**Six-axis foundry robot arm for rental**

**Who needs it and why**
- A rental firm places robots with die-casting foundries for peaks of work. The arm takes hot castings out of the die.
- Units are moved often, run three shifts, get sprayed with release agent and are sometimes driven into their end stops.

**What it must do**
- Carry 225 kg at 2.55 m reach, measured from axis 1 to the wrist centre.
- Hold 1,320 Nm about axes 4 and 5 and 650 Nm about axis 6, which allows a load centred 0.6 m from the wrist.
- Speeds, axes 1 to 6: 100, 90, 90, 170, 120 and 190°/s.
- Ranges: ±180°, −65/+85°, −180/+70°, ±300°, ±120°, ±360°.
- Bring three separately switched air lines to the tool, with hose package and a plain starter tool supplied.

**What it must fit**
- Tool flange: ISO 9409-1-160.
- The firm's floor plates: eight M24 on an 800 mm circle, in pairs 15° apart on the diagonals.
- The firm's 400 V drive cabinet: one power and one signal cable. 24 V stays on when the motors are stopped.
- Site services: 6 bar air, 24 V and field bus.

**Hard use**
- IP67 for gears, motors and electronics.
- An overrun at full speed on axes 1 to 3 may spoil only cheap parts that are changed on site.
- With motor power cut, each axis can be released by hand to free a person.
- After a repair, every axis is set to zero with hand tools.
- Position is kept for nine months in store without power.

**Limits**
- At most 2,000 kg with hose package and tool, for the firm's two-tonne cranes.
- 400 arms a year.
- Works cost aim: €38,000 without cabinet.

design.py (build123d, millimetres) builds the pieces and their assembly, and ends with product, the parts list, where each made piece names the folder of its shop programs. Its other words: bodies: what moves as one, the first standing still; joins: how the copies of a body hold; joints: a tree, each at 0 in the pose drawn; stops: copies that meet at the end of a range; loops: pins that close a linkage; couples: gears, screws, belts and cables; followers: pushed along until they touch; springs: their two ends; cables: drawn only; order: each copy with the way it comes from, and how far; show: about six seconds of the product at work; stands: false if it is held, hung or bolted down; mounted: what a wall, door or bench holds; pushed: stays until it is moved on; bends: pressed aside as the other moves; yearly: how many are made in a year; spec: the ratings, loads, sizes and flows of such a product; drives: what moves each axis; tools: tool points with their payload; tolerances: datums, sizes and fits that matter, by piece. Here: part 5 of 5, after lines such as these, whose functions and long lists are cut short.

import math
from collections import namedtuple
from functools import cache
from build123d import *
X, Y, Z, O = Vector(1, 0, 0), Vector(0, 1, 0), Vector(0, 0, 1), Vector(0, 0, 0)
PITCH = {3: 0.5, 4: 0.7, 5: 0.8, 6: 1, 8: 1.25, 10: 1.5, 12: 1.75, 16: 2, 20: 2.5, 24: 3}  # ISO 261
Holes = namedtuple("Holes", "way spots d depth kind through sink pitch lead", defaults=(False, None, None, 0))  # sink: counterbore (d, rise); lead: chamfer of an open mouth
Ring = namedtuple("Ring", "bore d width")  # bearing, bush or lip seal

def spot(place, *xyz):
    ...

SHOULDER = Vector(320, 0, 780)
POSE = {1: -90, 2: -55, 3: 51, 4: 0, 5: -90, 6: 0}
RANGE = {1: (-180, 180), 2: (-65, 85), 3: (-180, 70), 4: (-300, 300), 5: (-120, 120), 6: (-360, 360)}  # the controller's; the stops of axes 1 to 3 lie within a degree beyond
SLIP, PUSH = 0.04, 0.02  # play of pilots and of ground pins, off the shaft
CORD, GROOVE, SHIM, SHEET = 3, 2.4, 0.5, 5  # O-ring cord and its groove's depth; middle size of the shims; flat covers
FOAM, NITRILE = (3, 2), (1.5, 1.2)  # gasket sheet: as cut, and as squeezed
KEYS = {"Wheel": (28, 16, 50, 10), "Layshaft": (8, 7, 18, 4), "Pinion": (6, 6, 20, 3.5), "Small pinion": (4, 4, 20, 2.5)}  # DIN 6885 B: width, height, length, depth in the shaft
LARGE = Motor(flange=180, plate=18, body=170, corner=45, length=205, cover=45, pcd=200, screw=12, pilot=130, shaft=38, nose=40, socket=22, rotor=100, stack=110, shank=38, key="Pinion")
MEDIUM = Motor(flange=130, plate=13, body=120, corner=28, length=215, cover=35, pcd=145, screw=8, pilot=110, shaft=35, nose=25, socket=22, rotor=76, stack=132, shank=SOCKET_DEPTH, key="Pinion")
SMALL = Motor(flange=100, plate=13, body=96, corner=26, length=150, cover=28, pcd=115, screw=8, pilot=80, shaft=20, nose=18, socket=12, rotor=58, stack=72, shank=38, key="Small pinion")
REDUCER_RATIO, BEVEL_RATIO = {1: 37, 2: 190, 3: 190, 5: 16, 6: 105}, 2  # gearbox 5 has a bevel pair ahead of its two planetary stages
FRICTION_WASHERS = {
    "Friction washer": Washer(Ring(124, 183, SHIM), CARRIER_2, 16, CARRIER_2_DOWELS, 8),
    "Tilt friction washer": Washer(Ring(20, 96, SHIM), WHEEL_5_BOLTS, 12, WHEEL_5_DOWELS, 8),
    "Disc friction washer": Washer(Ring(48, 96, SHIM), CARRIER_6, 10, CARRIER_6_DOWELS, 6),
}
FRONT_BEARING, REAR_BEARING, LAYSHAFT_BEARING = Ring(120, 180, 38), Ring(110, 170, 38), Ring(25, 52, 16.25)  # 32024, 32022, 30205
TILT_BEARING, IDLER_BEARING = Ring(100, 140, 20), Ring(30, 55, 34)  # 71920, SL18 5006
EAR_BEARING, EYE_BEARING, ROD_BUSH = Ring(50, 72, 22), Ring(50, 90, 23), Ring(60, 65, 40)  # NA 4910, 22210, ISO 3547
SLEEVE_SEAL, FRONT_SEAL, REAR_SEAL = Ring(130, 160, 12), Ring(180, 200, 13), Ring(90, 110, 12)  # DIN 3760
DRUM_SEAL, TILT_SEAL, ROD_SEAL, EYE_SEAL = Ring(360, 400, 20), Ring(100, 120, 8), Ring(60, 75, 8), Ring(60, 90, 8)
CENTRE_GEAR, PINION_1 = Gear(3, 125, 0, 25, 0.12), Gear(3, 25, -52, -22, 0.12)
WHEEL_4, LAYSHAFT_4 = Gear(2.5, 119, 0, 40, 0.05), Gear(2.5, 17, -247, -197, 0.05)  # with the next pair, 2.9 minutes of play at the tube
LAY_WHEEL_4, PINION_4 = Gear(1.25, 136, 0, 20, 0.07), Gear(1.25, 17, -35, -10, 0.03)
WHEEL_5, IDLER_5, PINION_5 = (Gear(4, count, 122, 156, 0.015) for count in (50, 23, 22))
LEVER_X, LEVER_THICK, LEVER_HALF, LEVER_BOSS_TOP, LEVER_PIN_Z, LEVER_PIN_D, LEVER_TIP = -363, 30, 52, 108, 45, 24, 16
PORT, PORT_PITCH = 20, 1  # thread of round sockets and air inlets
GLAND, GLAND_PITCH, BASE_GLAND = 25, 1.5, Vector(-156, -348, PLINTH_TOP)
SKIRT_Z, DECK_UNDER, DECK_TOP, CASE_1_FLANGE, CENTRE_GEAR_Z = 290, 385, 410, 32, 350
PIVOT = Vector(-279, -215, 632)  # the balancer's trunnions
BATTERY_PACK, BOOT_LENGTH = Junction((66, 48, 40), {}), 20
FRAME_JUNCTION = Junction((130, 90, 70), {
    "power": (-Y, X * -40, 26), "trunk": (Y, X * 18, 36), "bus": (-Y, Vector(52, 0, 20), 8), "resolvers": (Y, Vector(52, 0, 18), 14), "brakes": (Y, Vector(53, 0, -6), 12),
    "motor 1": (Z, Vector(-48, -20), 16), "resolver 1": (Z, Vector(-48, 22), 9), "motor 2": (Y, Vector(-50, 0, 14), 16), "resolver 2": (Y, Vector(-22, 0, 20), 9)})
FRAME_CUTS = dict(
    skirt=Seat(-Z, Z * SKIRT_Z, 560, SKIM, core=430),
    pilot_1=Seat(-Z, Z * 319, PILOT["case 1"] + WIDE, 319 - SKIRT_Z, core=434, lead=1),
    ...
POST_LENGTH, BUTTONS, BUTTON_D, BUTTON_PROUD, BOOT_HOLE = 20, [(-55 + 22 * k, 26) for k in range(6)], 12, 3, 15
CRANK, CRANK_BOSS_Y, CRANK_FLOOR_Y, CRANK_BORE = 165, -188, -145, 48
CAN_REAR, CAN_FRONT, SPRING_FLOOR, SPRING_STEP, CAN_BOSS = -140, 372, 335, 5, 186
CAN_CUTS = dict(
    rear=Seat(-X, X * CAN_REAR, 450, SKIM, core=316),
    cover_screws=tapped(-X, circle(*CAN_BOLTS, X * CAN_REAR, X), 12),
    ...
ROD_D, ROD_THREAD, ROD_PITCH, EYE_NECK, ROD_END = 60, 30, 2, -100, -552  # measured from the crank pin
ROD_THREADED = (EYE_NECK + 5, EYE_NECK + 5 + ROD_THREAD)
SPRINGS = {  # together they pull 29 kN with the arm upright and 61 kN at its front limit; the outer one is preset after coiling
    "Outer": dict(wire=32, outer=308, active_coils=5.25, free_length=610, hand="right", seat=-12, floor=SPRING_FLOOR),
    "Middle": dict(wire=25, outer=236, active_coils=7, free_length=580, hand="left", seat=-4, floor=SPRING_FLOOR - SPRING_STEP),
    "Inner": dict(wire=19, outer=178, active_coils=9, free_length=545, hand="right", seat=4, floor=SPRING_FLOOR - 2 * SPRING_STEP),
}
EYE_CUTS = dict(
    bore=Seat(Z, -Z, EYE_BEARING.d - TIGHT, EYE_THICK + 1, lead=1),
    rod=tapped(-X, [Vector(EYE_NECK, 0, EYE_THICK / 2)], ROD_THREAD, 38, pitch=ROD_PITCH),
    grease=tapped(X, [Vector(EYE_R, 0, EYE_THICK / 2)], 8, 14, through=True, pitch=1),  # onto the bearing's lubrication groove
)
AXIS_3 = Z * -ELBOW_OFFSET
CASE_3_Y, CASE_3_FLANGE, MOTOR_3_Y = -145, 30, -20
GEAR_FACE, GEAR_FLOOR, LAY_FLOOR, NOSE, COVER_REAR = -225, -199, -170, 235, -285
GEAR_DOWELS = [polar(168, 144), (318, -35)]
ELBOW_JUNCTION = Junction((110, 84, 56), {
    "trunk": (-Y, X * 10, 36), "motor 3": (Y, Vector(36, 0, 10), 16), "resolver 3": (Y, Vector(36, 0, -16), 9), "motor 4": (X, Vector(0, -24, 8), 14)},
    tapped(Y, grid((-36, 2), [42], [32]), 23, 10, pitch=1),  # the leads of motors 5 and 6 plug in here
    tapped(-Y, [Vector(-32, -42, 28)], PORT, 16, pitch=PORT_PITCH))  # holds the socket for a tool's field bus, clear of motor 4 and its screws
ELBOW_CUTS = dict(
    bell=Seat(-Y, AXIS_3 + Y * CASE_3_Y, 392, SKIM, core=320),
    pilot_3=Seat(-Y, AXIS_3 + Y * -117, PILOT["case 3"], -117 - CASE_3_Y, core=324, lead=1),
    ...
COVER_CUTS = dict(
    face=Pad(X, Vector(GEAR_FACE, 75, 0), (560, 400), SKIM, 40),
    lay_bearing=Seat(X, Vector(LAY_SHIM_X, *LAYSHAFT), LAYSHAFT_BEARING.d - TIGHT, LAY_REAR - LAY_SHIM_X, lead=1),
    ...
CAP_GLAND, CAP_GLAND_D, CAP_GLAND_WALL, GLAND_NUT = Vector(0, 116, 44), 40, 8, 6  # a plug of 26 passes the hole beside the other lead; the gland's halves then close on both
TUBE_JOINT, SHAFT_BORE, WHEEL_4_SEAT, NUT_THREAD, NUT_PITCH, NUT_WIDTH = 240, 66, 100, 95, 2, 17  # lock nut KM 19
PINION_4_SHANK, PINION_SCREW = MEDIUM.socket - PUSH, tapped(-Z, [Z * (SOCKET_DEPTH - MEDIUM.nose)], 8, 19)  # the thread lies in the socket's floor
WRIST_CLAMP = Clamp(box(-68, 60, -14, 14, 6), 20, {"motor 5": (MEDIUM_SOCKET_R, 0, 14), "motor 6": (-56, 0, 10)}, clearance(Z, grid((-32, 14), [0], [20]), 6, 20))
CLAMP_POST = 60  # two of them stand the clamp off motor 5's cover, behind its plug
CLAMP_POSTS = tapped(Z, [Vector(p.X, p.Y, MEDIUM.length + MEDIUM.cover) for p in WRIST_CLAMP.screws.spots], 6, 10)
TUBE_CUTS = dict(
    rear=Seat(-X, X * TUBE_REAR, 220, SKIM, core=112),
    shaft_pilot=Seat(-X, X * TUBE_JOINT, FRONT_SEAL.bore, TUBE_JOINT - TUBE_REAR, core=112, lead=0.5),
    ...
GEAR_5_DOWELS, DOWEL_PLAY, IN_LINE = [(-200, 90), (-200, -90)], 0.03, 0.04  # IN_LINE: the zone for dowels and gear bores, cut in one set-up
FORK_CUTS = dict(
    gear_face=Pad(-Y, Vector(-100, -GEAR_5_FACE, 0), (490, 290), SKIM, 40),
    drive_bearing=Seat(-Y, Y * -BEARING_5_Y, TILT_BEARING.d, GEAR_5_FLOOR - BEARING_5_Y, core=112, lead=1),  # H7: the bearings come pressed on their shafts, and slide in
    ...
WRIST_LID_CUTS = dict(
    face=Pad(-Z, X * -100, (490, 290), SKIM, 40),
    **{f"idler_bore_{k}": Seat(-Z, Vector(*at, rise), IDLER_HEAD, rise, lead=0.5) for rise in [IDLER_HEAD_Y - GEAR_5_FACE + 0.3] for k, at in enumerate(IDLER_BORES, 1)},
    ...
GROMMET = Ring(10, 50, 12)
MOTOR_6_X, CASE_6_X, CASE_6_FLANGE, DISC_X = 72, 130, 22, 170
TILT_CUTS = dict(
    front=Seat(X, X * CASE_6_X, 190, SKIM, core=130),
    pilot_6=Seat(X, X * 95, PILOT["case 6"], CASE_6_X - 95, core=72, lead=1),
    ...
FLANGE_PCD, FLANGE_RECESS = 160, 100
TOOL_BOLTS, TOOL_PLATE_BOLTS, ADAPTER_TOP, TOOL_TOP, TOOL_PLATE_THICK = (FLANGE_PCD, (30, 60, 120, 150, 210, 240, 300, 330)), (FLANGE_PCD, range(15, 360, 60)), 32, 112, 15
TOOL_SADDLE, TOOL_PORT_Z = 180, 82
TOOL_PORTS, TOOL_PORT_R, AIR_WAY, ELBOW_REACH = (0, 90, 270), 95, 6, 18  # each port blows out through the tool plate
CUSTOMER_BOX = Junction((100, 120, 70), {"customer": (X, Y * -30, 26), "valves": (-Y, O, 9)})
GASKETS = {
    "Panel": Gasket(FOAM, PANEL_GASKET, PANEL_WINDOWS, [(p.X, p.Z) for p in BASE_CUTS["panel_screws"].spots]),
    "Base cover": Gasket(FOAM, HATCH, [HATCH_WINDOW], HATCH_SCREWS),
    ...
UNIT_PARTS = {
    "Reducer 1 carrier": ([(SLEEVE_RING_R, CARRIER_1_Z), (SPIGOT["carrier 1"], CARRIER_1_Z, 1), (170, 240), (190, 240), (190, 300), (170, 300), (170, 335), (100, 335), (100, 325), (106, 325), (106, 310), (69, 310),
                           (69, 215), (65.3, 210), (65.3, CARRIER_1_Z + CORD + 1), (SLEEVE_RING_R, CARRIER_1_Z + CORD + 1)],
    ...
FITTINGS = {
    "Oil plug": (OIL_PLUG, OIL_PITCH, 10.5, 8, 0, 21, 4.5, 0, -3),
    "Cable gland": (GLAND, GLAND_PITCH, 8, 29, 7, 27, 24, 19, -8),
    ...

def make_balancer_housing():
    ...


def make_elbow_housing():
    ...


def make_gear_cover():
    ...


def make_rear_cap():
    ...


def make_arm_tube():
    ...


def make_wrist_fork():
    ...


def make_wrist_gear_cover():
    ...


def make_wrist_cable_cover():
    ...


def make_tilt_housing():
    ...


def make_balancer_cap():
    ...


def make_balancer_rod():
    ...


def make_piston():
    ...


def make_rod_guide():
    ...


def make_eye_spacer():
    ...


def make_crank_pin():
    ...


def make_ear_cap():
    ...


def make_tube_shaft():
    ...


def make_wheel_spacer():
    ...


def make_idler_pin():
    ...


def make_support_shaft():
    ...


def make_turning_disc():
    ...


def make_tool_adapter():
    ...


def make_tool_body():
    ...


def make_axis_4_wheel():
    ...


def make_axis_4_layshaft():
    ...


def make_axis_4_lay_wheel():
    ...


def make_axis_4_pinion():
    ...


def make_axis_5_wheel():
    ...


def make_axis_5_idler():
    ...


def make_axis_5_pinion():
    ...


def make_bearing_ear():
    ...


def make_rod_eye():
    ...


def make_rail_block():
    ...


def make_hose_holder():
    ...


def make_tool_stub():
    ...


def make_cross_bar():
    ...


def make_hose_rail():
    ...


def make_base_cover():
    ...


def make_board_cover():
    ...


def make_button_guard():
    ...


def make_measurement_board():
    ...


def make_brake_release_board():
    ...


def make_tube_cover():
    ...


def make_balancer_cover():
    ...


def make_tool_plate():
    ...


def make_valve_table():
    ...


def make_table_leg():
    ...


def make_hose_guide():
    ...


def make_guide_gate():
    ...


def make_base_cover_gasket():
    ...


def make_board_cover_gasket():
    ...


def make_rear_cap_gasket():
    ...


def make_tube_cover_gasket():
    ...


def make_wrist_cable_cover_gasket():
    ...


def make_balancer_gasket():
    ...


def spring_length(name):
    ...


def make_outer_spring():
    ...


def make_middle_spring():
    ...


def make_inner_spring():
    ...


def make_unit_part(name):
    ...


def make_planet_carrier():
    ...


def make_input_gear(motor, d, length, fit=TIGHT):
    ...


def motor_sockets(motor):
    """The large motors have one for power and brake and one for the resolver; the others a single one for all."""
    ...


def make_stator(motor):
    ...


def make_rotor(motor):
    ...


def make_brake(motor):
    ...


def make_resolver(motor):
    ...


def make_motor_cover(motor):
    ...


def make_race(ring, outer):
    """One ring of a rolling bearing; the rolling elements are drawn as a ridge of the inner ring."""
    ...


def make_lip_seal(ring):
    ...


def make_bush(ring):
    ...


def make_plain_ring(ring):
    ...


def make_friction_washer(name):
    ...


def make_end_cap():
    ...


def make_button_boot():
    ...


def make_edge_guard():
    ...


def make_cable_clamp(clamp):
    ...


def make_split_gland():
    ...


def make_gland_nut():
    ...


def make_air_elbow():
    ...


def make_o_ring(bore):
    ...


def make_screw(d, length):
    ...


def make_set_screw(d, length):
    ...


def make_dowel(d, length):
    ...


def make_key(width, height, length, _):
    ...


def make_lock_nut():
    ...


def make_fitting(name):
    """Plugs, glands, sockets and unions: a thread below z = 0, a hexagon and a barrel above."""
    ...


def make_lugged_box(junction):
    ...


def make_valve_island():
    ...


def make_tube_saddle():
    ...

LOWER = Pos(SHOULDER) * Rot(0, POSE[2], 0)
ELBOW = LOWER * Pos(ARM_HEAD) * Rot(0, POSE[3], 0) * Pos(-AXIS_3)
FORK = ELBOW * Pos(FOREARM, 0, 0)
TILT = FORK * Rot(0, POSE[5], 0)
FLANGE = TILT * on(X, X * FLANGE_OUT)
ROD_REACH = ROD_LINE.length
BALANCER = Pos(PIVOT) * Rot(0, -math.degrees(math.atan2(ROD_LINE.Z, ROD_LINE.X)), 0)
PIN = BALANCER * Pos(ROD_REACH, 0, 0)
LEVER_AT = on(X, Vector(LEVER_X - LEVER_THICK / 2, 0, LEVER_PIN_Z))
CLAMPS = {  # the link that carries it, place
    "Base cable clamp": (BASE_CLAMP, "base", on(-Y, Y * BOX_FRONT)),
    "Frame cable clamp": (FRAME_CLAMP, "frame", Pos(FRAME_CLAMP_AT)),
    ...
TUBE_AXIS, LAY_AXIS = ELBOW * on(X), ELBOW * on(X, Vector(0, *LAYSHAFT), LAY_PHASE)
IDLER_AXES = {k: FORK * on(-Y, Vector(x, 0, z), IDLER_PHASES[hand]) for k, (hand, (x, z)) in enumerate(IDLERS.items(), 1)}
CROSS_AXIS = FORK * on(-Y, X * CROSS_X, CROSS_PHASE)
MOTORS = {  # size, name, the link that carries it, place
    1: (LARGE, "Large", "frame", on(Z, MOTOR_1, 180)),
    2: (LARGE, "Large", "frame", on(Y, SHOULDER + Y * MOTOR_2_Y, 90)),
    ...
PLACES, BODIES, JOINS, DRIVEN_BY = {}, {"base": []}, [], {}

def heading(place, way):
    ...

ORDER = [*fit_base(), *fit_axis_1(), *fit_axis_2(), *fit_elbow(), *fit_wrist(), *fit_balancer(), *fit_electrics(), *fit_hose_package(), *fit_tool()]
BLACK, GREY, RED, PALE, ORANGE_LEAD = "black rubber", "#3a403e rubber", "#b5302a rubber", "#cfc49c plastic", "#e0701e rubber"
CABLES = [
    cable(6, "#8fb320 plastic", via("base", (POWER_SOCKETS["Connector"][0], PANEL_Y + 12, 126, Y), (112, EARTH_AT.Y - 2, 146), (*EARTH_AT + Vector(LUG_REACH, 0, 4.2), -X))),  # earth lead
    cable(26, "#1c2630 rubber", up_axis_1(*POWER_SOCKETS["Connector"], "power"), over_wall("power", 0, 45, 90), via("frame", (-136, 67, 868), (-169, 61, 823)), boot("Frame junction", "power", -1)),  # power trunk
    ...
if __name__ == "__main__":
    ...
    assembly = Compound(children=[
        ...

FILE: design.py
        PLACES["Arm tube"][0] * make_arm_tube(),  # Arm tube-1
        PLACES["O-ring 170"][0] * make_o_ring(170),  # O-ring 170-1
        PLACES["Tube shaft"][0] * make_tube_shaft(),  # Tube shaft-1
        *(PLACES["Screw M10x40, thread lock"] * make_screw(10, 40)),  # Screw M10x40, thread lock
        PLACES["Axis 4 layshaft"][0] * make_axis_4_layshaft(),  # Axis 4 layshaft-1
        PLACES["Layshaft key"][0] * make_key(*KEYS["Layshaft"]),  # Layshaft key-1
        PLACES["Axis 4 lay wheel"][0] * make_axis_4_lay_wheel(),  # Axis 4 lay wheel-1
        PLACES["Gear cover"][0] * make_gear_cover(),  # Gear cover-1
        PLACES["Rear tube seal"][0] * make_lip_seal(REAR_SEAL),  # Rear tube seal-1
        PLACES["Layshaft shim"][0] * make_plain_ring(Ring(42, LAYSHAFT_BEARING.d, SHIM)),  # Layshaft shim-1
        PLACES["Elbow housing"][0] * make_elbow_housing(),  # Elbow housing-1
        PLACES["Front tube bearing inner ring"][0] * make_race(FRONT_BEARING, outer=False),  # Front tube bearing inner ring-1
        PLACES["Front tube bearing outer ring"][0] * make_race(FRONT_BEARING, outer=True),  # Front tube bearing outer ring-1
        PLACES["Front tube seal"][0] * make_lip_seal(FRONT_SEAL),  # Front tube seal-1
        PLACES["Rear tube bearing inner ring"][0] * make_race(REAR_BEARING, outer=False),  # Rear tube bearing inner ring-1
        PLACES["Rear tube bearing outer ring"][0] * make_race(REAR_BEARING, outer=True),  # Rear tube bearing outer ring-1
        PLACES["Wheel spacer"][0] * make_wheel_spacer(),  # Wheel spacer-1
        *(PLACES["Layshaft bearing inner ring"] * make_race(LAYSHAFT_BEARING, outer=False)),  # Layshaft bearing inner ring
        *(PLACES["Layshaft bearing outer ring"] * make_race(LAYSHAFT_BEARING, outer=True)),  # Layshaft bearing outer ring
        PLACES["Wheel key"][0] * make_key(*KEYS["Wheel"]),  # Wheel key-1
        PLACES["Axis 4 wheel"][0] * make_axis_4_wheel(),  # Axis 4 wheel-1
        PLACES["Lock nut"][0] * make_lock_nut(),  # Lock nut-1
        *(PLACES["Dowel 8x22"] * make_dowel(8, 22)),  # Dowel 8x22
        *(PLACES["Screw M8x45, thread lock"] * make_screw(8, 45)),  # Screw M8x45, thread lock
        PLACES["O-ring 333"][0] * make_o_ring(333),  # O-ring 333-1
        PLACES["Reducer 3 case"][0] * make_unit_part("Reducer 3 case"),  # Reducer 3 case-1
        PLACES["Reducer 3 carrier"][0] * make_unit_part("Reducer 3 carrier"),  # Reducer 3 carrier-1
        PLACES["O-ring 280"][0] * make_o_ring(280),  # O-ring 280-1
        PLACES["Reducer 3 input gear"][0] * make_input_gear(LARGE, 48, 35),  # Reducer 3 input gear-1
        *(PLACES["Medium motor stator"] * make_stator(MEDIUM)),  # Medium motor stator
        *(PLACES["Medium motor rotor"] * make_rotor(MEDIUM)),  # Medium motor rotor
        *(PLACES["Medium motor brake"] * make_brake(MEDIUM)),  # Medium motor brake
        *(PLACES["Medium motor resolver"] * make_resolver(MEDIUM)),  # Medium motor resolver
        *(PLACES["Medium motor cover"] * make_motor_cover(MEDIUM)),  # Medium motor cover
        PLACES["Axis 4 pinion"][0] * make_axis_4_pinion(),  # Axis 4 pinion-1
        PLACES["Screw M8x90, thread lock"][0] * make_screw(8, 90),  # Screw M8x90, thread lock-1
        *(PLACES["O-ring 116"] * make_o_ring(116)),  # O-ring 116
        PLACES["Rear cap gasket"][0] * make_rear_cap_gasket(),  # Rear cap gasket-1
        PLACES["Rear cap"][0] * make_rear_cap(),  # Rear cap-1
        PLACES["Split gland"][0] * make_split_gland(),  # Split gland-1
        PLACES["Gland nut"][0] * make_gland_nut(),  # Gland nut-1
        *(PLACES["Screw M6x25, thread lock"] * make_screw(6, 25)),  # Screw M6x25, thread lock
        *(PLACES["Cable gland"] * make_fitting("Cable gland")),  # Cable gland
        *(PLACES["Screw M12x40, thread lock"] * make_screw(12, 40)),  # Screw M12x40, thread lock
        *(PLACES["Axis 5 idler"] * make_axis_5_idler()),  # Axis 5 idler
        *(PLACES["Idler bearing inner ring"] * make_race(IDLER_BEARING, outer=False)),  # Idler bearing inner ring
        *(PLACES["Idler bearing outer ring"] * make_race(IDLER_BEARING, outer=True)),  # Idler bearing outer ring
        PLACES["Wrist fork"][0] * make_wrist_fork(),  # Wrist fork-1
        *(PLACES["Tilt seal"] * make_lip_seal(TILT_SEAL)),  # Tilt seal
        *(PLACES["Tilt bearing inner ring"] * make_race(TILT_BEARING, outer=False)),  # Tilt bearing inner ring
        *(PLACES["Tilt bearing outer ring"] * make_race(TILT_BEARING, outer=True)),  # Tilt bearing outer ring
        PLACES["O-ring 146"][0] * make_o_ring(146),  # O-ring 146-1
        PLACES["Gearbox 5 case"][0] * make_unit_part("Gearbox 5 case"),  # Gearbox 5 case-1
        PLACES["Gearbox 5 bevel pinion"][0] * make_unit_part("Gearbox 5 bevel pinion"),  # Gearbox 5 bevel pinion-1
        PLACES["Gearbox 5 bevel wheel"][0] * make_unit_part("Gearbox 5 bevel wheel"),  # Gearbox 5 bevel wheel-1
        PLACES["Gearbox 5 planet carrier"][0] * make_planet_carrier(),  # Gearbox 5 planet carrier-1
        PLACES["Axis 5 pinion"][0] * make_axis_5_pinion(),  # Axis 5 pinion-1
        PLACES["Gearbox 5 input spline"][0] * make_input_gear(MEDIUM, 20, 25, -PUSH),  # Gearbox 5 input spline-1
        PLACES["Tilt housing"][0] * make_tilt_housing(),  # Tilt housing-1
        PLACES["O-ring 141"][0] * make_o_ring(141),  # O-ring 141-1
        PLACES["Reducer 6 case"][0] * make_unit_part("Reducer 6 case"),  # Reducer 6 case-1
        PLACES["Reducer 6 carrier"][0] * make_unit_part("Reducer 6 carrier"),  # Reducer 6 carrier-1
        *(PLACES["Screw M8x35, thread lock"] * make_screw(8, 35)),  # Screw M8x35, thread lock
        PLACES["Small motor stator"][0] * make_stator(SMALL),  # Small motor stator-1
        PLACES["Small motor rotor"][0] * make_rotor(SMALL),  # Small motor rotor-1
        PLACES["Small motor brake"][0] * make_brake(SMALL),  # Small motor brake-1
        PLACES["Small motor resolver"][0] * make_resolver(SMALL),  # Small motor resolver-1
        PLACES["Small motor cover"][0] * make_motor_cover(SMALL),  # Small motor cover-1
        PLACES["Reducer 6 input gear"][0] * make_input_gear(SMALL, 24, 34),  # Reducer 6 input gear-1
        PLACES["Small pinion key"][0] * make_key(*KEYS["Small pinion"]),  # Small pinion key-1
        PLACES["O-ring 86"][0] * make_o_ring(86),  # O-ring 86-1
        PLACES["Tilt friction washer"][0] * make_friction_washer("Tilt friction washer"),  # Tilt friction washer-1
        PLACES["Axis 5 wheel"][0] * make_axis_5_wheel(),  # Axis 5 wheel-1
        *(PLACES["Screw M12x70, thread lock"] * make_screw(12, 70)),  # Screw M12x70, thread lock
        PLACES["End cap"][0] * make_end_cap(),  # End cap-1
        PLACES["Tilt shim"][0] * make_plain_ring(Ring(TILT_BEARING.bore + 0.2, 120, SHIM)),  # Tilt shim-1
        PLACES["Support shaft"][0] * make_support_shaft(),  # Support shaft-1
        *(PLACES["Screw M8x60, thread lock"] * make_screw(8, 60)),  # Screw M8x60, thread lock
        PLACES["Wrist grommet"][0] * make_plain_ring(GROMMET),  # Wrist grommet-1
        *(PLACES["Idler pin"] * make_idler_pin()),  # Idler pin
        *(PLACES["Dowel 10x22"] * make_dowel(10, 22)),  # Dowel 10x22
        PLACES["Wrist gear cover"][0] * make_wrist_gear_cover(),  # Wrist gear cover-1
        PLACES["Wrist cable cover gasket"][0] * make_wrist_cable_cover_gasket(),  # Wrist cable cover gasket-1
        PLACES["Wrist cable cover"][0] * make_wrist_cable_cover(),  # Wrist cable cover-1
        *(PLACES["O-ring 100"] * make_o_ring(100)),  # O-ring 100
        *(PLACES["Dowel 6x16"] * make_dowel(6, 16)),  # Dowel 6x16
        PLACES["Disc friction washer"][0] * make_friction_washer("Disc friction washer"),  # Disc friction washer-1
        PLACES["Turning disc"][0] * make_turning_disc(),  # Turning disc-1
        *(PLACES["Screw M10x30, thread lock"] * make_screw(10, 30)),  # Screw M10x30, thread lock
        PLACES["O-ring 182"][0] * make_o_ring(182),  # O-ring 182-1
        PLACES["Tube cover gasket"][0] * make_tube_cover_gasket(),  # Tube cover gasket-1
        PLACES["Tube cover"][0] * make_tube_cover(),  # Tube cover-1
        *(PLACES["Clamp post"] * make_fitting("Clamp post")),  # Clamp post
        PLACES["Wrist cable clamp"][0] * make_cable_clamp(WRIST_CLAMP),  # Wrist cable clamp-1
        *(PLACES["Screw M6x30, thread lock"] * make_screw(6, 30)),  # Screw M6x30, thread lock
        PLACES["Rod guide"][0] * make_rod_guide(),  # Rod guide-1
        *(PLACES["Rod bush"] * make_bush(ROD_BUSH)),  # Rod bush
        PLACES["Rod seal"][0] * make_lip_seal(ROD_SEAL),  # Rod seal-1
        PLACES["Balancer rod"][0] * make_balancer_rod(),  # Balancer rod-1
        PLACES["Piston"][0] * make_piston(),  # Piston-1
        PLACES["Rod eye"][0] * make_rod_eye(),  # Rod eye-1
        PLACES["Eye bearing inner ring"][0] * make_race(EYE_BEARING, outer=False),  # Eye bearing inner ring-1
        PLACES["Eye bearing outer ring"][0] * make_race(EYE_BEARING, outer=True),  # Eye bearing outer ring-1
        *(PLACES["Eye seal"] * make_lip_seal(EYE_SEAL)),  # Eye seal
        PLACES["Eye spacer"][0] * make_eye_spacer(),  # Eye spacer-1
        PLACES["Grease nipple"][0] * make_fitting("Grease nipple"),  # Grease nipple-1
        PLACES["Balancer housing"][0] * make_balancer_housing(),  # Balancer housing-1
        PLACES["Outer spring"][0] * make_outer_spring(),  # Outer spring-1
        PLACES["Middle spring"][0] * make_middle_spring(),  # Middle spring-1
        PLACES["Inner spring"][0] * make_inner_spring(),  # Inner spring-1
        PLACES["Balancer gasket"][0] * make_balancer_gasket(),  # Balancer gasket-1
        PLACES["Balancer cover"][0] * make_balancer_cover(),  # Balancer cover-1
        *(PLACES["Screw M12x30, thread lock"] * make_screw(12, 30)),  # Screw M12x30, thread lock
        *(PLACES["Bearing ear"] * make_bearing_ear()),  # Bearing ear
        *(PLACES["Ear bearing inner ring"] * make_race(EAR_BEARING, outer=False)),  # Ear bearing inner ring
        *(PLACES["Ear bearing outer ring"] * make_race(EAR_BEARING, outer=True)),  # Ear bearing outer ring
        *(PLACES["Ear cap"] * make_ear_cap()),  # Ear cap
        PLACES["Crank pin"][0] * make_crank_pin(),  # Crank pin-1
        PLACES["Balancer cap"][0] * make_balancer_cap(),  # Balancer cap-1
        *(PLACES["Brake button"] * make_dowel(BUTTON_D, POST_LENGTH + SHEET + BUTTON_PROUD)),  # Brake button
        PLACES["Board cover"][0] * make_board_cover(),  # Board cover-1
        *(PLACES["Button boot"] * make_button_boot()),  # Button boot
        PLACES["Button guard"][0] * make_button_guard(),  # Button guard-1
        *(PLACES["Screw M6x20, thread lock"] * make_screw(6, 20)),  # Screw M6x20, thread lock
        *(PLACES["Board spacer"] * make_fitting("Board spacer")),  # Board spacer
        PLACES["Brake release board"][0] * make_brake_release_board(),  # Brake release board-1
        PLACES["Measurement board"][0] * make_measurement_board(),  # Measurement board-1
        *(PLACES["Screw M3x8, thread lock"] * make_screw(3, 8)),  # Screw M3x8, thread lock
        PLACES["Frame junction"][0] * make_lugged_box(FRAME_JUNCTION),  # Frame junction-1
        PLACES["Elbow junction"][0] * make_lugged_box(ELBOW_JUNCTION),  # Elbow junction-1

        PLACES["Customer box"][0] * make_lugged_box(CUSTOMER_BOX),  # Customer box-1
        PLACES["Battery pack"][0] * make_lugged_box(BATTERY_PACK),  # Battery pack-1
        PLACES["Board cover gasket"][0] * make_board_cover_gasket(),  # Board cover gasket-1
        PLACES["Base cover gasket"][0] * make_base_cover_gasket(),  # Base cover gasket-1
        PLACES["Base cover"][0] * make_base_cover(),  # Base cover-1
        PLACES["Valve table"][0] * make_valve_table(),  # Valve table-1
        *(PLACES["Table leg"] * make_table_leg()),  # Table leg
        PLACES["Hose guide"][0] * make_hose_guide(),  # Hose guide-1
        PLACES["Edge guard"][0] * make_edge_guard(),  # Edge guard-1
        PLACES["Guide gate"][0] * make_guide_gate(),  # Guide gate-1
        *(PLACES["Screw M6x10, thread lock"] * make_screw(6, 10)),  # Screw M6x10, thread lock
        PLACES["Valve island"][0] * make_valve_island(),  # Valve island-1
        PLACES["Hose rail"][0] * make_hose_rail(),  # Hose rail-1
        *(PLACES["Rail block"] * make_rail_block()),  # Rail block
        *(PLACES["Set screw"] * make_set_screw(8, 12)),  # Set screw
        *(PLACES["Hose holder"] * make_hose_holder()),  # Hose holder
        *(PLACES["Screw M8x30, thread lock"] * make_screw(8, 30)),  # Screw M8x30, thread lock
        *(PLACES["Cross bar"] * make_cross_bar()),  # Cross bar
        *(PLACES["Screw M10x20, thread lock"] * make_screw(10, 20)),  # Screw M10x20, thread lock
        PLACES["Tool plate"][0] * make_tool_plate(),  # Tool plate-1
        PLACES["Tool stub"][0] * make_tool_stub(),  # Tool stub-1
        PLACES["Dowel 12x28"][0] * make_dowel(12, 28),  # Dowel 12x28-1
        PLACES["Tool adapter"][0] * make_tool_adapter(),  # Tool adapter-1
        PLACES["Tool body"][0] * make_tool_body(),  # Tool body-1
        *(PLACES["Screw M12x80, thread lock"] * make_screw(12, 80)),  # Screw M12x80, thread lock
        *(PLACES["Air elbow"] * make_air_elbow()),  # Air elbow
        PLACES["Tube saddle"][0] * make_tube_saddle(),  # Tube saddle-1
    ])

# ================================================================ what each piece is
ORANGE = "#e8681a paint"
IRON, CAST_LIGHT, GEAR_STEEL, SHAFT_STEEL, MILD, LIGHT, RUBBER = "ductile iron", "aluminium A356", "case-hardening steel 16MnCr5", "alloy steel 42CrMo4", "mild steel S235", "aluminium 6061-T6", "rubber NBR"
MADE = {
    (IRON, ORANGE): ("Base", "Frame", "Lower arm", "Hub cover", "Balancer housing", "Elbow housing", "Gear cover", "Arm tube", "Wrist fork", "Tilt housing", "Rod guide"),
    (IRON, "cast iron"): ("Tube shaft",),
    (CAST_LIGHT, ORANGE): ("Rear cap", "Wrist gear cover", "Wrist cable cover"),
    (GEAR_STEEL, "steel"): ("Axis 1 centre gear", "Axis 1 pinion", "Axis 4 wheel", "Axis 4 layshaft", "Axis 4 lay wheel", "Axis 4 pinion", "Axis 5 wheel", "Axis 5 idler", "Axis 5 pinion"),
    (SHAFT_STEEL, "blackened steel"): ("Crank pin", "Stop pin", "Idler pin", "Support shaft", "Eye spacer", "Wheel spacer", "Piston", "Cable sleeve", "Tool body"),
    (SHAFT_STEEL, "chrome"): ("Balancer rod",),
    (SHAFT_STEEL, "nickel"): ("Turning disc",),
    ("structural steel S355", ORANGE): ("Bearing ear", "Rod eye", "Ear cap", "Balancer cover"),
    (MILD, "zinc steel"): ("Stop lever",),
    (MILD, "black paint"): ("Button guard",),
    (MILD, "#5a4630 paint"): ("Tool plate", "Tool stub"),
    (MILD, "#a3a592 paint"): ("Blank panel", "Customer panel", "Connector panel", "Base cover", "Arm cover"),
    ("structural steel S355", "#a3a592 paint"): ("Hose guide", "Guide gate"),
    (MILD, "#c9cabf paint"): ("Table leg",),
    (MILD, ORANGE): ("Board cover",),
    (MILD, "dark grey paint"): ("Tube cover", "Calibration cover"),
    (LIGHT, ORANGE): ("Balancer cap",),
    (LIGHT, "aluminium"): ("Cross bar", "Valve table", "Hose rail", "Rail block", "Hose holder", "Tool adapter"),
    (RUBBER, BLACK): ("Balancer gasket", "Stop collar", "Damper", "Shoulder damper"),
    ("foam", BLACK): tuple(f"{name} gasket" for name, sheet in GASKETS.items() if sheet.stock is FOAM),  # closed-cell nitrile sponge
    ("spring steel", "blackened steel"): ("Outer spring", "Middle spring", "Inner spring"),
    ("FR4", "green plastic"): ("Measurement board", "Brake release board"),
    ("acetal (POM)", "black plastic"): ("Cable guide",),
}
REDUCERS = {  # name, and grams of each part
    "hollow two-stage cycloidal reducer, size 500C, 37:1, with main bearings and seal": {"Reducer 1 case": 66000, "Reducer 1 carrier": 72000, "Reducer 1 input hub": 5500},
    "two-stage cycloidal reducer, size 700, 190:1, with main bearings": {"Reducer 2 case": 46000, "Reducer 2 carrier": 66000, "Reducer 2 input gear": 2000},
    "two-stage cycloidal reducer, size 500, 190:1, with main bearings and seal": {"Reducer 3 case": 19000, "Reducer 3 carrier": 48000, "Reducer 3 input gear": 600},
    "sealed bevel-planetary gearbox, 32:1, 700 N m rated, 1400 peak, 1.5 arcmin, with its own input and output bearings":
        {"Gearbox 5 case": 9000, "Gearbox 5 bevel pinion": 300, "Gearbox 5 bevel wheel": 1500, "Gearbox 5 planet carrier": 4400, "Gearbox 5 input spline": 170},
    "two-stage cycloidal reducer, size 70, 105:1, with main bearings and seal": {"Reducer 6 case": 3600, "Reducer 6 carrier": 5000, "Reducer 6 input gear": 120},
}
SERVOS = {  # name, and grams of stator, rotor, brake, resolver and cover
    "Large": (LARGE, "AC servo motor 400 V, 36 N m rated, 100 N m peak, 3100 rpm, with resolver, thermistor and 24 V brake 65 N m", (15500, 7500, 2500, 200, 1300)),
    "Medium": (MEDIUM, "AC servo motor 400 V, 26 N m rated, 62 N m peak, 2000 rpm, with front bearing for a pinion, resolver, thermistor and 24 V brake 35 N m", (7500, 4500, 1200, 200, 600)),
    "Small": (SMALL, "AC servo motor 400 V, 8 N m rated, 20 N m peak, 3400 rpm, with resolver, thermistor and 24 V brake 12 N m", (3400, 1500, 600, 200, 300)),
}
BEARINGS = {
    "Front tube bearing": (FRONT_BEARING, "taper roller bearing 32024", 3300),
    "Rear tube bearing": (REAR_BEARING, "taper roller bearing 32022", 3100),
    "Layshaft bearing": (LAYSHAFT_BEARING, "taper roller bearing 30205", 160),
    "Tilt bearing": (TILT_BEARING, "angular contact ball bearing 71920", 800),
    "Idler bearing": (IDLER_BEARING, "double-row cylindrical roller bearing SL18 5006 C3", 350),
    "Ear bearing": (EAR_BEARING, "sealed needle roller bearing NA 4910", 280),
    "Eye bearing": (EYE_BEARING, "spherical roller bearing 22210", 620),
}
SEALS = {"Sleeve seal": SLEEVE_SEAL, "Shoulder seal": DRUM_SEAL, "Front tube seal": FRONT_SEAL, "Rear tube seal": REAR_SEAL, "Tilt seal": TILT_SEAL, "Rod seal": ROD_SEAL, "Eye seal": EYE_SEAL}


def thread(male, d, pitch, start, finish):
    return {"male": male, "d": d, "pitch": pitch, "from": list(start), "to": list(finish)}


def threads(*cuts):
    return [thread(False, c.d, c.pitch or PITCH[c.d], p, p - c.way * c.depth) for c in cuts if isinstance(c, Holes) and c.kind == "tap" for p in c.spots]


def bought(name, grams, finish="steel", material="steel", **more):
    return {"bought": name, "grams": grams, "finish": finish, "material": material, **more}


def fitting(piece, name, grams, finish, material="brass"):
    d, pitch, reach = FITTINGS[piece][:3]
    return {piece: bought(name, grams, finish, material, threads=[thread(True, d, pitch, O, Z * -reach)])}


PIECES = {
    **{name: {"folder": name.lower().replace(" ", "_"), "material": material, "finish": finish} for (material, finish), names in MADE.items() for name in names},
    **{part: bought(name, grams, ORANGE if part.endswith("case") else "steel", threads=threads(*UNIT_PARTS[part][1].values()) if part in UNIT_PARTS else [])
       for name, parts in REDUCERS.items() for part, grams in parts.items()},
    **{f"{kind} motor {part}": bought(name, grams, ORANGE if part in ("stator", "cover") else "steel", threads=threads(*motor_sockets(size).values()) * (part == ("stator" if size is SMALL else "cover")))
       for kind, (size, name, masses) in SERVOS.items() for part, grams in zip(("stator", "rotor", "brake", "resolver", "cover"), masses)},
    **{f"{piece} {ring} ring": bought(f"{name}, {size.bore} x {size.d} x {size.width}", grams / 2) for piece, (size, name, grams) in BEARINGS.items() for ring in ("inner", "outer")},
    **{piece: bought(f"FKM lip seal {size.bore} x {size.d} x {size.width}", round(size.d * size.width / 20), BLACK, "rubber FKM") for piece, size in SEALS.items()},
    **{piece: {"bought": "ISO4762 " + piece.split()[1].strip(",")} for piece in PLACES if piece.startswith("Screw")},  # class 12.9; the thread lock is a patch
    **{piece: {"bought": "ISO2338 " + piece.split()[1]} for piece in PLACES if piece.startswith("Dowel")},
    **{piece: {"bought": f"ORING {piece.split()[1]}x{CORD}", "material": "rubber FKM"} for piece in PLACES if piece.startswith("O-ring")},
    **{f"{name} key": bought(f"parallel key DIN 6885 B {w} x {h} x {length}", round(w * h * length * 0.007)) for name, (w, h, length, _) in KEYS.items()},
    **fitting("Oil plug", "magnetic screw plug DIN 908 M16 x 1.5 with bonded seal", 22, ORANGE, "steel"),
    **fitting("Cable gland", "split cable gland M25 x 1.5 for ready-made cables of 9 to 17, IP68", 45, "black plastic"),
    **fitting("Split gland", "split cable gland M40 x 1.5 with face seal, for ready-made cables of 14 and 10, IP68", 50, "black plastic", "PA6-GF30"),
    "Gland nut": bought("gland lock nut M40 x 1.5", 8, "black plastic", "PA6-GF30", threads=[thread(False, CAP_GLAND_D, GLAND_PITCH, O, Z * GLAND_NUT)]),
    **fitting("Clamp post", "hexagon spacer M6 x 60, male and female", 38, "zinc steel", "steel"),
    **fitting("Motor plug", "keyed motor plug M23, 630 V 30 A, IP67", 90, "nickel"),
    **fitting("Power plug", "keyed motor power plug, size 1.5, 630 V 70 A, IP67", 260, "nickel"),
    **fitting("Grease nipple", "grease nipple DIN 71412 A M8 x 1", 5, "zinc steel", "steel"),
    **fitting("Signal socket", "keyed 12-pole panel socket M20, IP67", 40, "black plastic"),
    **fitting("Air union", "bulkhead air union M20", 70, "brass"),
    **fitting("Board spacer", "hexagon spacer M3 x 20, male and female", 4, "brass"),
    "Set screw": {"bought": "ISO4026 M8x12"},
    "Lock nut": bought("self-locking shaft nut KM 19, M95 x 2", 620, threads=[thread(False, NUT_THREAD, NUT_PITCH, O, Z * NUT_WIDTH)]),
    "Rod bush": bought("wrapped PTFE-lined bush ISO 3547 60 x 65 x 40", 150, "bronze", "bronze"),
    "Power connector": bought("keyed heavy-duty bulkhead connector, size 16B, 40 crimp contacts of 500 V 16 A, with earth contact, IP67", 380, "#6f7368 paint", "aluminium"),
    "Bus socket": bought("keyed field bus panel socket M20 with square face, IP67", 40, "black plastic", "PA6", threads=[thread(True, PORT, PORT_PITCH, O, Z * -14)]),
    "Frame junction": bought("potted harness breakout with nine strain relief boots, 690 V, IP67", 1100, "black plastic", "PA6"),
    "Elbow junction": bought("potted harness breakout with four strain relief boots, two M23 sockets and an M20 port for a bus socket, 690 V, IP67", 700, "black plastic", "PA6", threads=threads(ELBOW_JUNCTION.sockets, ELBOW_JUNCTION.outlet)),
    "Customer box": bought("sealed terminal box 24 V with two glands, IP67", 500, "#4a4046 plastic", "PA6"),
    **{name: bought("diamond-coated friction shim {} x {} x {}".format(*ring), round((ring.d ** 2 - ring.bore ** 2) / 450)) for name, (ring, *_) in FRICTION_WASHERS.items()},
    "Battery pack": bought("lithium backup battery pack 7.2 V 2.6 Ah, primary cells with protection and thermistor", 110, "black plastic", "PA6"),
    "Brake button": bought("sealed push button for boards, 24 V 3 A, IP67", 5, "black plastic", "PA6"),
    "Button boot": bought("sealing boot for a 12 mm push button", 1, BLACK, "silicone"),
    "End cap": bought("sealing end cap 95 x 10", 60, BLACK, RUBBER),  # a steel cup in a rubber skin 1 thick
    "Layshaft shim": bought("shim ring DIN 988 42 x 52 x 0.5", 3),  # chosen from 0.1 to 1 to set the bearings
    "Tilt shim": bought("shim ring DIN 988 100 x 120 x 0.5", 14),  # chosen likewise
    "Wrist grommet": bought("split sealing grommet 50 for a cable of 10", 25, BLACK, RUBBER),
    "Edge guard": bought("rubber edge guard strip", 6, BLACK, RUBBER),
    "Blanking plug": bought("rectangular rubber blanking plug for a cut-out of 30 x 52", 14, "#6f7368 rubber", RUBBER),
    **{name: bought(f"split cable clamp for {len(clamp.cables)} cables, {clamp.rim[1][0] - clamp.rim[0][0]} wide", 300, "black plastic", "PA6-GF30", threads=threads(clamp.screws)) for name, (clamp, _, _) in CLAMPS.items()},
    "Earth lug": bought("tinned ring terminal M8 for an earth wire of 10 mm2", 6, "zinc steel", "copper"),
    "Toothed washer": bought("toothed lock washer DIN 6798 A 8.4", 1, "zinc steel"),
    "Air elbow": bought("swivelling push-in air elbow M12 for tube of 12", 30, "blackened steel", "brass", threads=[thread(True, 12, PITCH[12], O, Z * -11)]),
    "Valve island": bought("valve island, six 5/2 solenoid valves, 24 V 6 W", 3200, "#d4d4c8 paint", "aluminium"),
    "Tube saddle": bought("tube bundle clamp with M12 stud", 120, "#70787a paint", "aluminium", threads=[thread(True, 12, PITCH[12], O, Z * -11)]),
}
PIECES["Board spacer"]["threads"].append(thread(False, 3, PITCH[3], Z * POST_LENGTH, Z * (POST_LENGTH - 8)))
PIECES["Clamp post"]["threads"].append(thread(False, 6, PITCH[6], Z * CLAMP_POST, Z * (CLAMP_POST - 14)))
PIECES["Medium motor cover"]["threads"] += threads(CLAMP_POSTS)
PIECES["Medium motor rotor"]["threads"] += threads(PINION_SCREW)
PIECES["Balancer rod"]["threads"] = [thread(True, ROD_THREAD, ROD_PITCH, *(Z * z for z in ROD_THREADED))]
PIECES["Rod eye"]["threads"] = threads(EYE_CUTS["rod"])


def hinge(name, carrier, body, place, way=Z, **more):
    return {"name": name, "type": "hinge", "on": carrier, "moves": body, "at": list(place.position), "axis": heading(place, way), **more}


def axis(n, carrier, body, place, way):
    return hinge(f"axis {n}", carrier, body, place, way, range=[limit - POSE[n] for limit in RANGE[n]])


def geared(follows, drive, small, large, between):
    return {"follows": follows, "drive": drive, "ratio": -large.teeth / small.teeth, "between": [f"{name}-1" for name in between]}


def reduced(follows, drive, ratio, between):
    return {"follows": follows, "drive": drive, "ratio": ratio, "between": [f"{name}-1" for name in between], "unit": True}


def close_fits(cut, zone):
    if isinstance(cut, Holes):
        return [{"at": list(p - cut.way * (cut.depth / 2)), "d": cut.d, "position": zone} for p in cut.spots]
    fit = {"at": list(cut.at + cut.way * (cut.rise / 2)), "d": cut.spigot or cut.d, "size": "js7" if cut.spigot else "H7"}
    return [{**fit, "position": zone} if zone else fit]


GEAR_JOINT, FIXED_DOWEL = [GEAR_FACE, 60, -172], GEAR_DOWELS[1]
DATUMS = {  # the centres of axis 4 are measured from the joint face, the rear tube bearing and the fixed dowel
    "Elbow housing": {"datums": [GEAR_JOINT, list(ELBOW_CUTS["rear_bearing"].at + Vector(-REAR_BEARING.width, 0, REAR_BEARING.d) / 2), [GEAR_FACE + 6, *FIXED_DOWEL]]},
    "Gear cover": {"datums": [GEAR_JOINT, [GEAR_FACE - 6, *FIXED_DOWEL]]},
}
POSITIONS = {
    "Elbow housing": dict(lay_bearing=0.06, dowels=0.08, front_bearing=0.1, motor_4_pilot=0.1),  # the last two are cut from the other side
    "Gear cover": dict(lay_bearing=0.06),
    **dict.fromkeys(("Wrist fork", "Wrist gear cover"), dict.fromkeys(("gear_dowels", "dowels", "idler_bore_1", "idler_bore_2"), IN_LINE)),
}
CLOSE_FITS = {  # milled seats that centre a gear or hold a bearing
    "Frame": (FRAME_CUTS, "motor_1_pilot", "pilot_2", "motor_2_pilot"),
    "Balancer housing": (CAN_CUTS, "outer_trunnion", "inner_trunnion"),
    "Elbow housing": (ELBOW_CUTS, "pilot_3", "motor_3_pilot", "motor_4_pilot", "rear_bearing", "front_bearing", "lay_bearing", "dowels"),
    "Gear cover": (COVER_CUTS, "lay_bearing"),
    "Arm tube": (TUBE_CUTS, "shaft_pilot", "flange"),
    "Wrist fork": (FORK_CUTS, "drive_bearing", "support_bearing", "cartridge_bore", "tube_pilot", "motor_5_pilot", "gear_dowels", "idler_bore_1", "idler_bore_2"),
    "Wrist gear cover": (WRIST_LID_CUTS, "dowels", "idler_bore_1", "idler_bore_2"),
    "Tilt housing": (TILT_CUTS, "pilot_6"),
}
RATINGS = {1: (5500, 12000, 100), 2: (5800, 16000, 90), 3: (5400, 12000, 90), 4: (1380, 3000, 170), 5: (1500, 3000, 120), 6: (680, 1600, 190)}  # N m rated and peak, degrees a second
PAYLOAD, WRIST_LOADS = 225, {4: 1320, 5: 1320, 6: 650}  # kg; N m
ROD_SLACK = Vector(PIVOT.X - SHOULDER.X, 0, PIVOT.Z - SHOULDER.Z).length - CRANK

product = {
    "name": "Six-axis foundry industrial robot arm",
    "yearly": 400,
    "pieces": PIECES,
    "bodies": BODIES,
    "joins": JOINS,  # dowels, lip seals, bushes and the grommet are drawn at their nominal size, and are sold with their interference
    "joints": [
        axis(1, "base", "frame", Pos(0, 0, SKIRT_Z), Z),
        axis(2, "frame", "lower arm", LOWER, Y),
        axis(3, "lower arm", "elbow", ELBOW * Pos(AXIS_3 + Y * CASE_3_Y), Y),
        axis(4, "elbow", "tube", ELBOW, X),
        axis(5, "tube", "tilt", FORK, Y),
        axis(6, "tilt", "flange", TILT * Pos(DISC_X, 0, 0), X),
        *(hinge(f"rotor {n}", body, f"rotor {n}", place) for n, (_, _, body, place) in MOTORS.items()),
        hinge("centre gear", "frame", "centre gear", Pos(0, 0, CENTRE_GEAR_Z)),
        hinge("layshaft", "elbow", "layshaft", LAY_AXIS * Pos(0, 0, LAYSHAFT_4.z1)),
        *(hinge(f"idler {k}", "tube", f"idler {k}", place * Pos(0, 0, IDLER_5.z0), -Z) for k, place in IDLER_AXES.items()),
        hinge("bevel wheel", "tube", "bevel wheel", CROSS_AXIS, -Z),
        hinge("cross shaft", "tube", "cross shaft", CROSS_AXIS, -Z),
        hinge("stop lever", "base", "stop lever", LEVER_AT, range=[-LEVER_TIP, LEVER_TIP], holds_by=["Stop collar-1", "Stop lever-1"]),
        # The balancer only follows axis 2, and has no stops of its own
        hinge("balancer swing", "frame", "balancer", BALANCER, Y, range=[-32, 3]),
        {"name": "balancer rod", "type": "slide", "on": "balancer", "moves": "rod", "at": list(spot(BALANCER, CAN_FRONT, 0, 0)), "axis": heading(BALANCER, X),
         "range": [ROD_SLACK - ROD_REACH - 2, ROD_SLACK - ROD_REACH + 176]},
    ],
    "stops": [{"joint": "stop lever", "at": hand * LEVER_TIP, "between": ["Stop lever-1", "Base-1"]} for hand in (-1, 1)],
    "followers": [{"joint": "stop lever", "between": ["Stop lever-1", "Frame-1"], "pushed": True}],
    "bends": [["Stop collar-1", "Stop lever-1"]],
    "loops": [{"between": ["rod", "lower arm"], "at": list(PIN.position), "axis": list(Y)}],
    "couples": [
        reduced("centre gear", "axis 1", REDUCER_RATIO[1], ("Reducer 1 input hub", "Reducer 1 carrier")),
        geared("rotor 1", "centre gear", PINION_1, CENTRE_GEAR, ("Axis 1 pinion", "Axis 1 centre gear")),
        reduced("rotor 2", "axis 2", REDUCER_RATIO[2], ("Reducer 2 input gear", "Reducer 2 case")),
        reduced("rotor 3", "axis 3", -REDUCER_RATIO[3], ("Reducer 3 input gear", "Reducer 3 carrier")),
        geared("layshaft", "axis 4", LAYSHAFT_4, WHEEL_4, ("Axis 4 layshaft", "Axis 4 wheel")),
        geared("rotor 4", "layshaft", PINION_4, LAY_WHEEL_4, ("Axis 4 pinion", "Axis 4 lay wheel")),
        *({**geared(f"idler {k}", "axis 5", IDLER_5, WHEEL_5, ()), "between": [f"Axis 5 idler-{k}", "Axis 5 wheel-1"]} for k in IDLER_AXES),
        geared("cross shaft", "idler 1", PINION_5, IDLER_5, ("Axis 5 pinion", "Axis 5 idler")),
        reduced("bevel wheel", "cross shaft", REDUCER_RATIO[5], ("Gearbox 5 bevel wheel", "Gearbox 5 planet carrier")),
        reduced("rotor 5", "bevel wheel", BEVEL_RATIO, ("Gearbox 5 bevel pinion", "Gearbox 5 bevel wheel")),
        reduced("rotor 6", "axis 6", -REDUCER_RATIO[6], ("Reducer 6 input gear", "Reducer 6 carrier")),
    ],
    "springs": [{"copy": f"{name} spring-1", "from": ["balancer", list(spot(BALANCER, sizes["floor"], 0, 0))], "to": ["rod", list(spot(BALANCER, sizes["floor"] - spring_length(name), 0, 0))]}
                for name, sizes in SPRINGS.items()],
    # With the payload on the flange, weight and payload ask some 13,500 N m of axis 2, and the balancer leaves its drive less than its rating.
    # Held 0.6 m out from the wrist, the payload takes axes 2 and 3 some 7 and 3 % over theirs: the arm may pass there, but not dwell.
    "drives": [{"joint": f"axis {n}", "by": DRIVEN_BY[n], "rated": rated, "peak": peak, "speed": speed, "brake": True} for n, (rated, peak, speed) in RATINGS.items()],
    "tools": [{"on": "Turning disc-1", "at": list(FLANGE.position), "payload_kg": PAYLOAD}],
    "cables": CABLES,
    "order": ORDER,  # the cups and cones of taper bearings go in one by one, and the harness is drawn in before its cleat and covers close
    "show": [
        {"move": {"axis 2": 55, "axis 3": -45, "axis 5": 60}, "seconds": 1.2},
        {"move": {"axis 2": 95, "axis 3": -55, "axis 5": 140, "axis 6": 60}, "seconds": 1.2},
        {"move": {"axis 1": 75, "axis 2": 60, "axis 3": -65, "axis 4": 45, "axis 5": 110}, "seconds": 1.3},
        {"move": {"axis 1": 110, "axis 2": 85, "axis 3": -50, "axis 4": -45, "axis 6": -60}, "seconds": 1.2},
        {"move": {f"axis {n}": 0 for n in POSE}, "seconds": 1.6},
    ],
    "tolerances": {piece: {**DATUMS.get(piece, {}), "features": [fit for name in names for fit in close_fits(cuts[name], POSITIONS.get(piece, {}).get(name))]}
                   for piece, (cuts, *names) in CLOSE_FITS.items()},
    "stands": False,
    "mounted": ["Base-1"],
    "spec": {
        "grams": 1740000,  # 1700 kg, and an estimated 40 kg of hose package and tool
        "watts": 2700,  # the mean of a working cycle
        "volts": 400,
        "ip": 67,  # of gear cases, wrist, balancer, board pocket, motors and potted connectors; base and lower arm are open below, and drain
        "mates": [["Turning disc-1", f"PCD {FLANGE_PCD}"]],
        "loads": [{"on": "Turning disc-1", "newtons": round(9.81 * PAYLOAD), "way": list(-Z), "at": list(FLANGE.position)},
                  *({"joint": f"axis {n}", "newton_metres": torque} for n, torque in WRIST_LOADS.items())],
        # One of the tool's three like air ways, each of which a valve of the island opens and shuts
        "flows": [{"of": "air", "bar": 6, "in": list(spot(FLANGE, TOOL_PORT_R + ELBOW_REACH, 0, TOOL_PORT_Z - 12)), "out": list(spot(FLANGE, FLANGE_PCD / 2, 0, TOOL_TOP + 12)), "open": {}, "bore": 5}],
    },
}
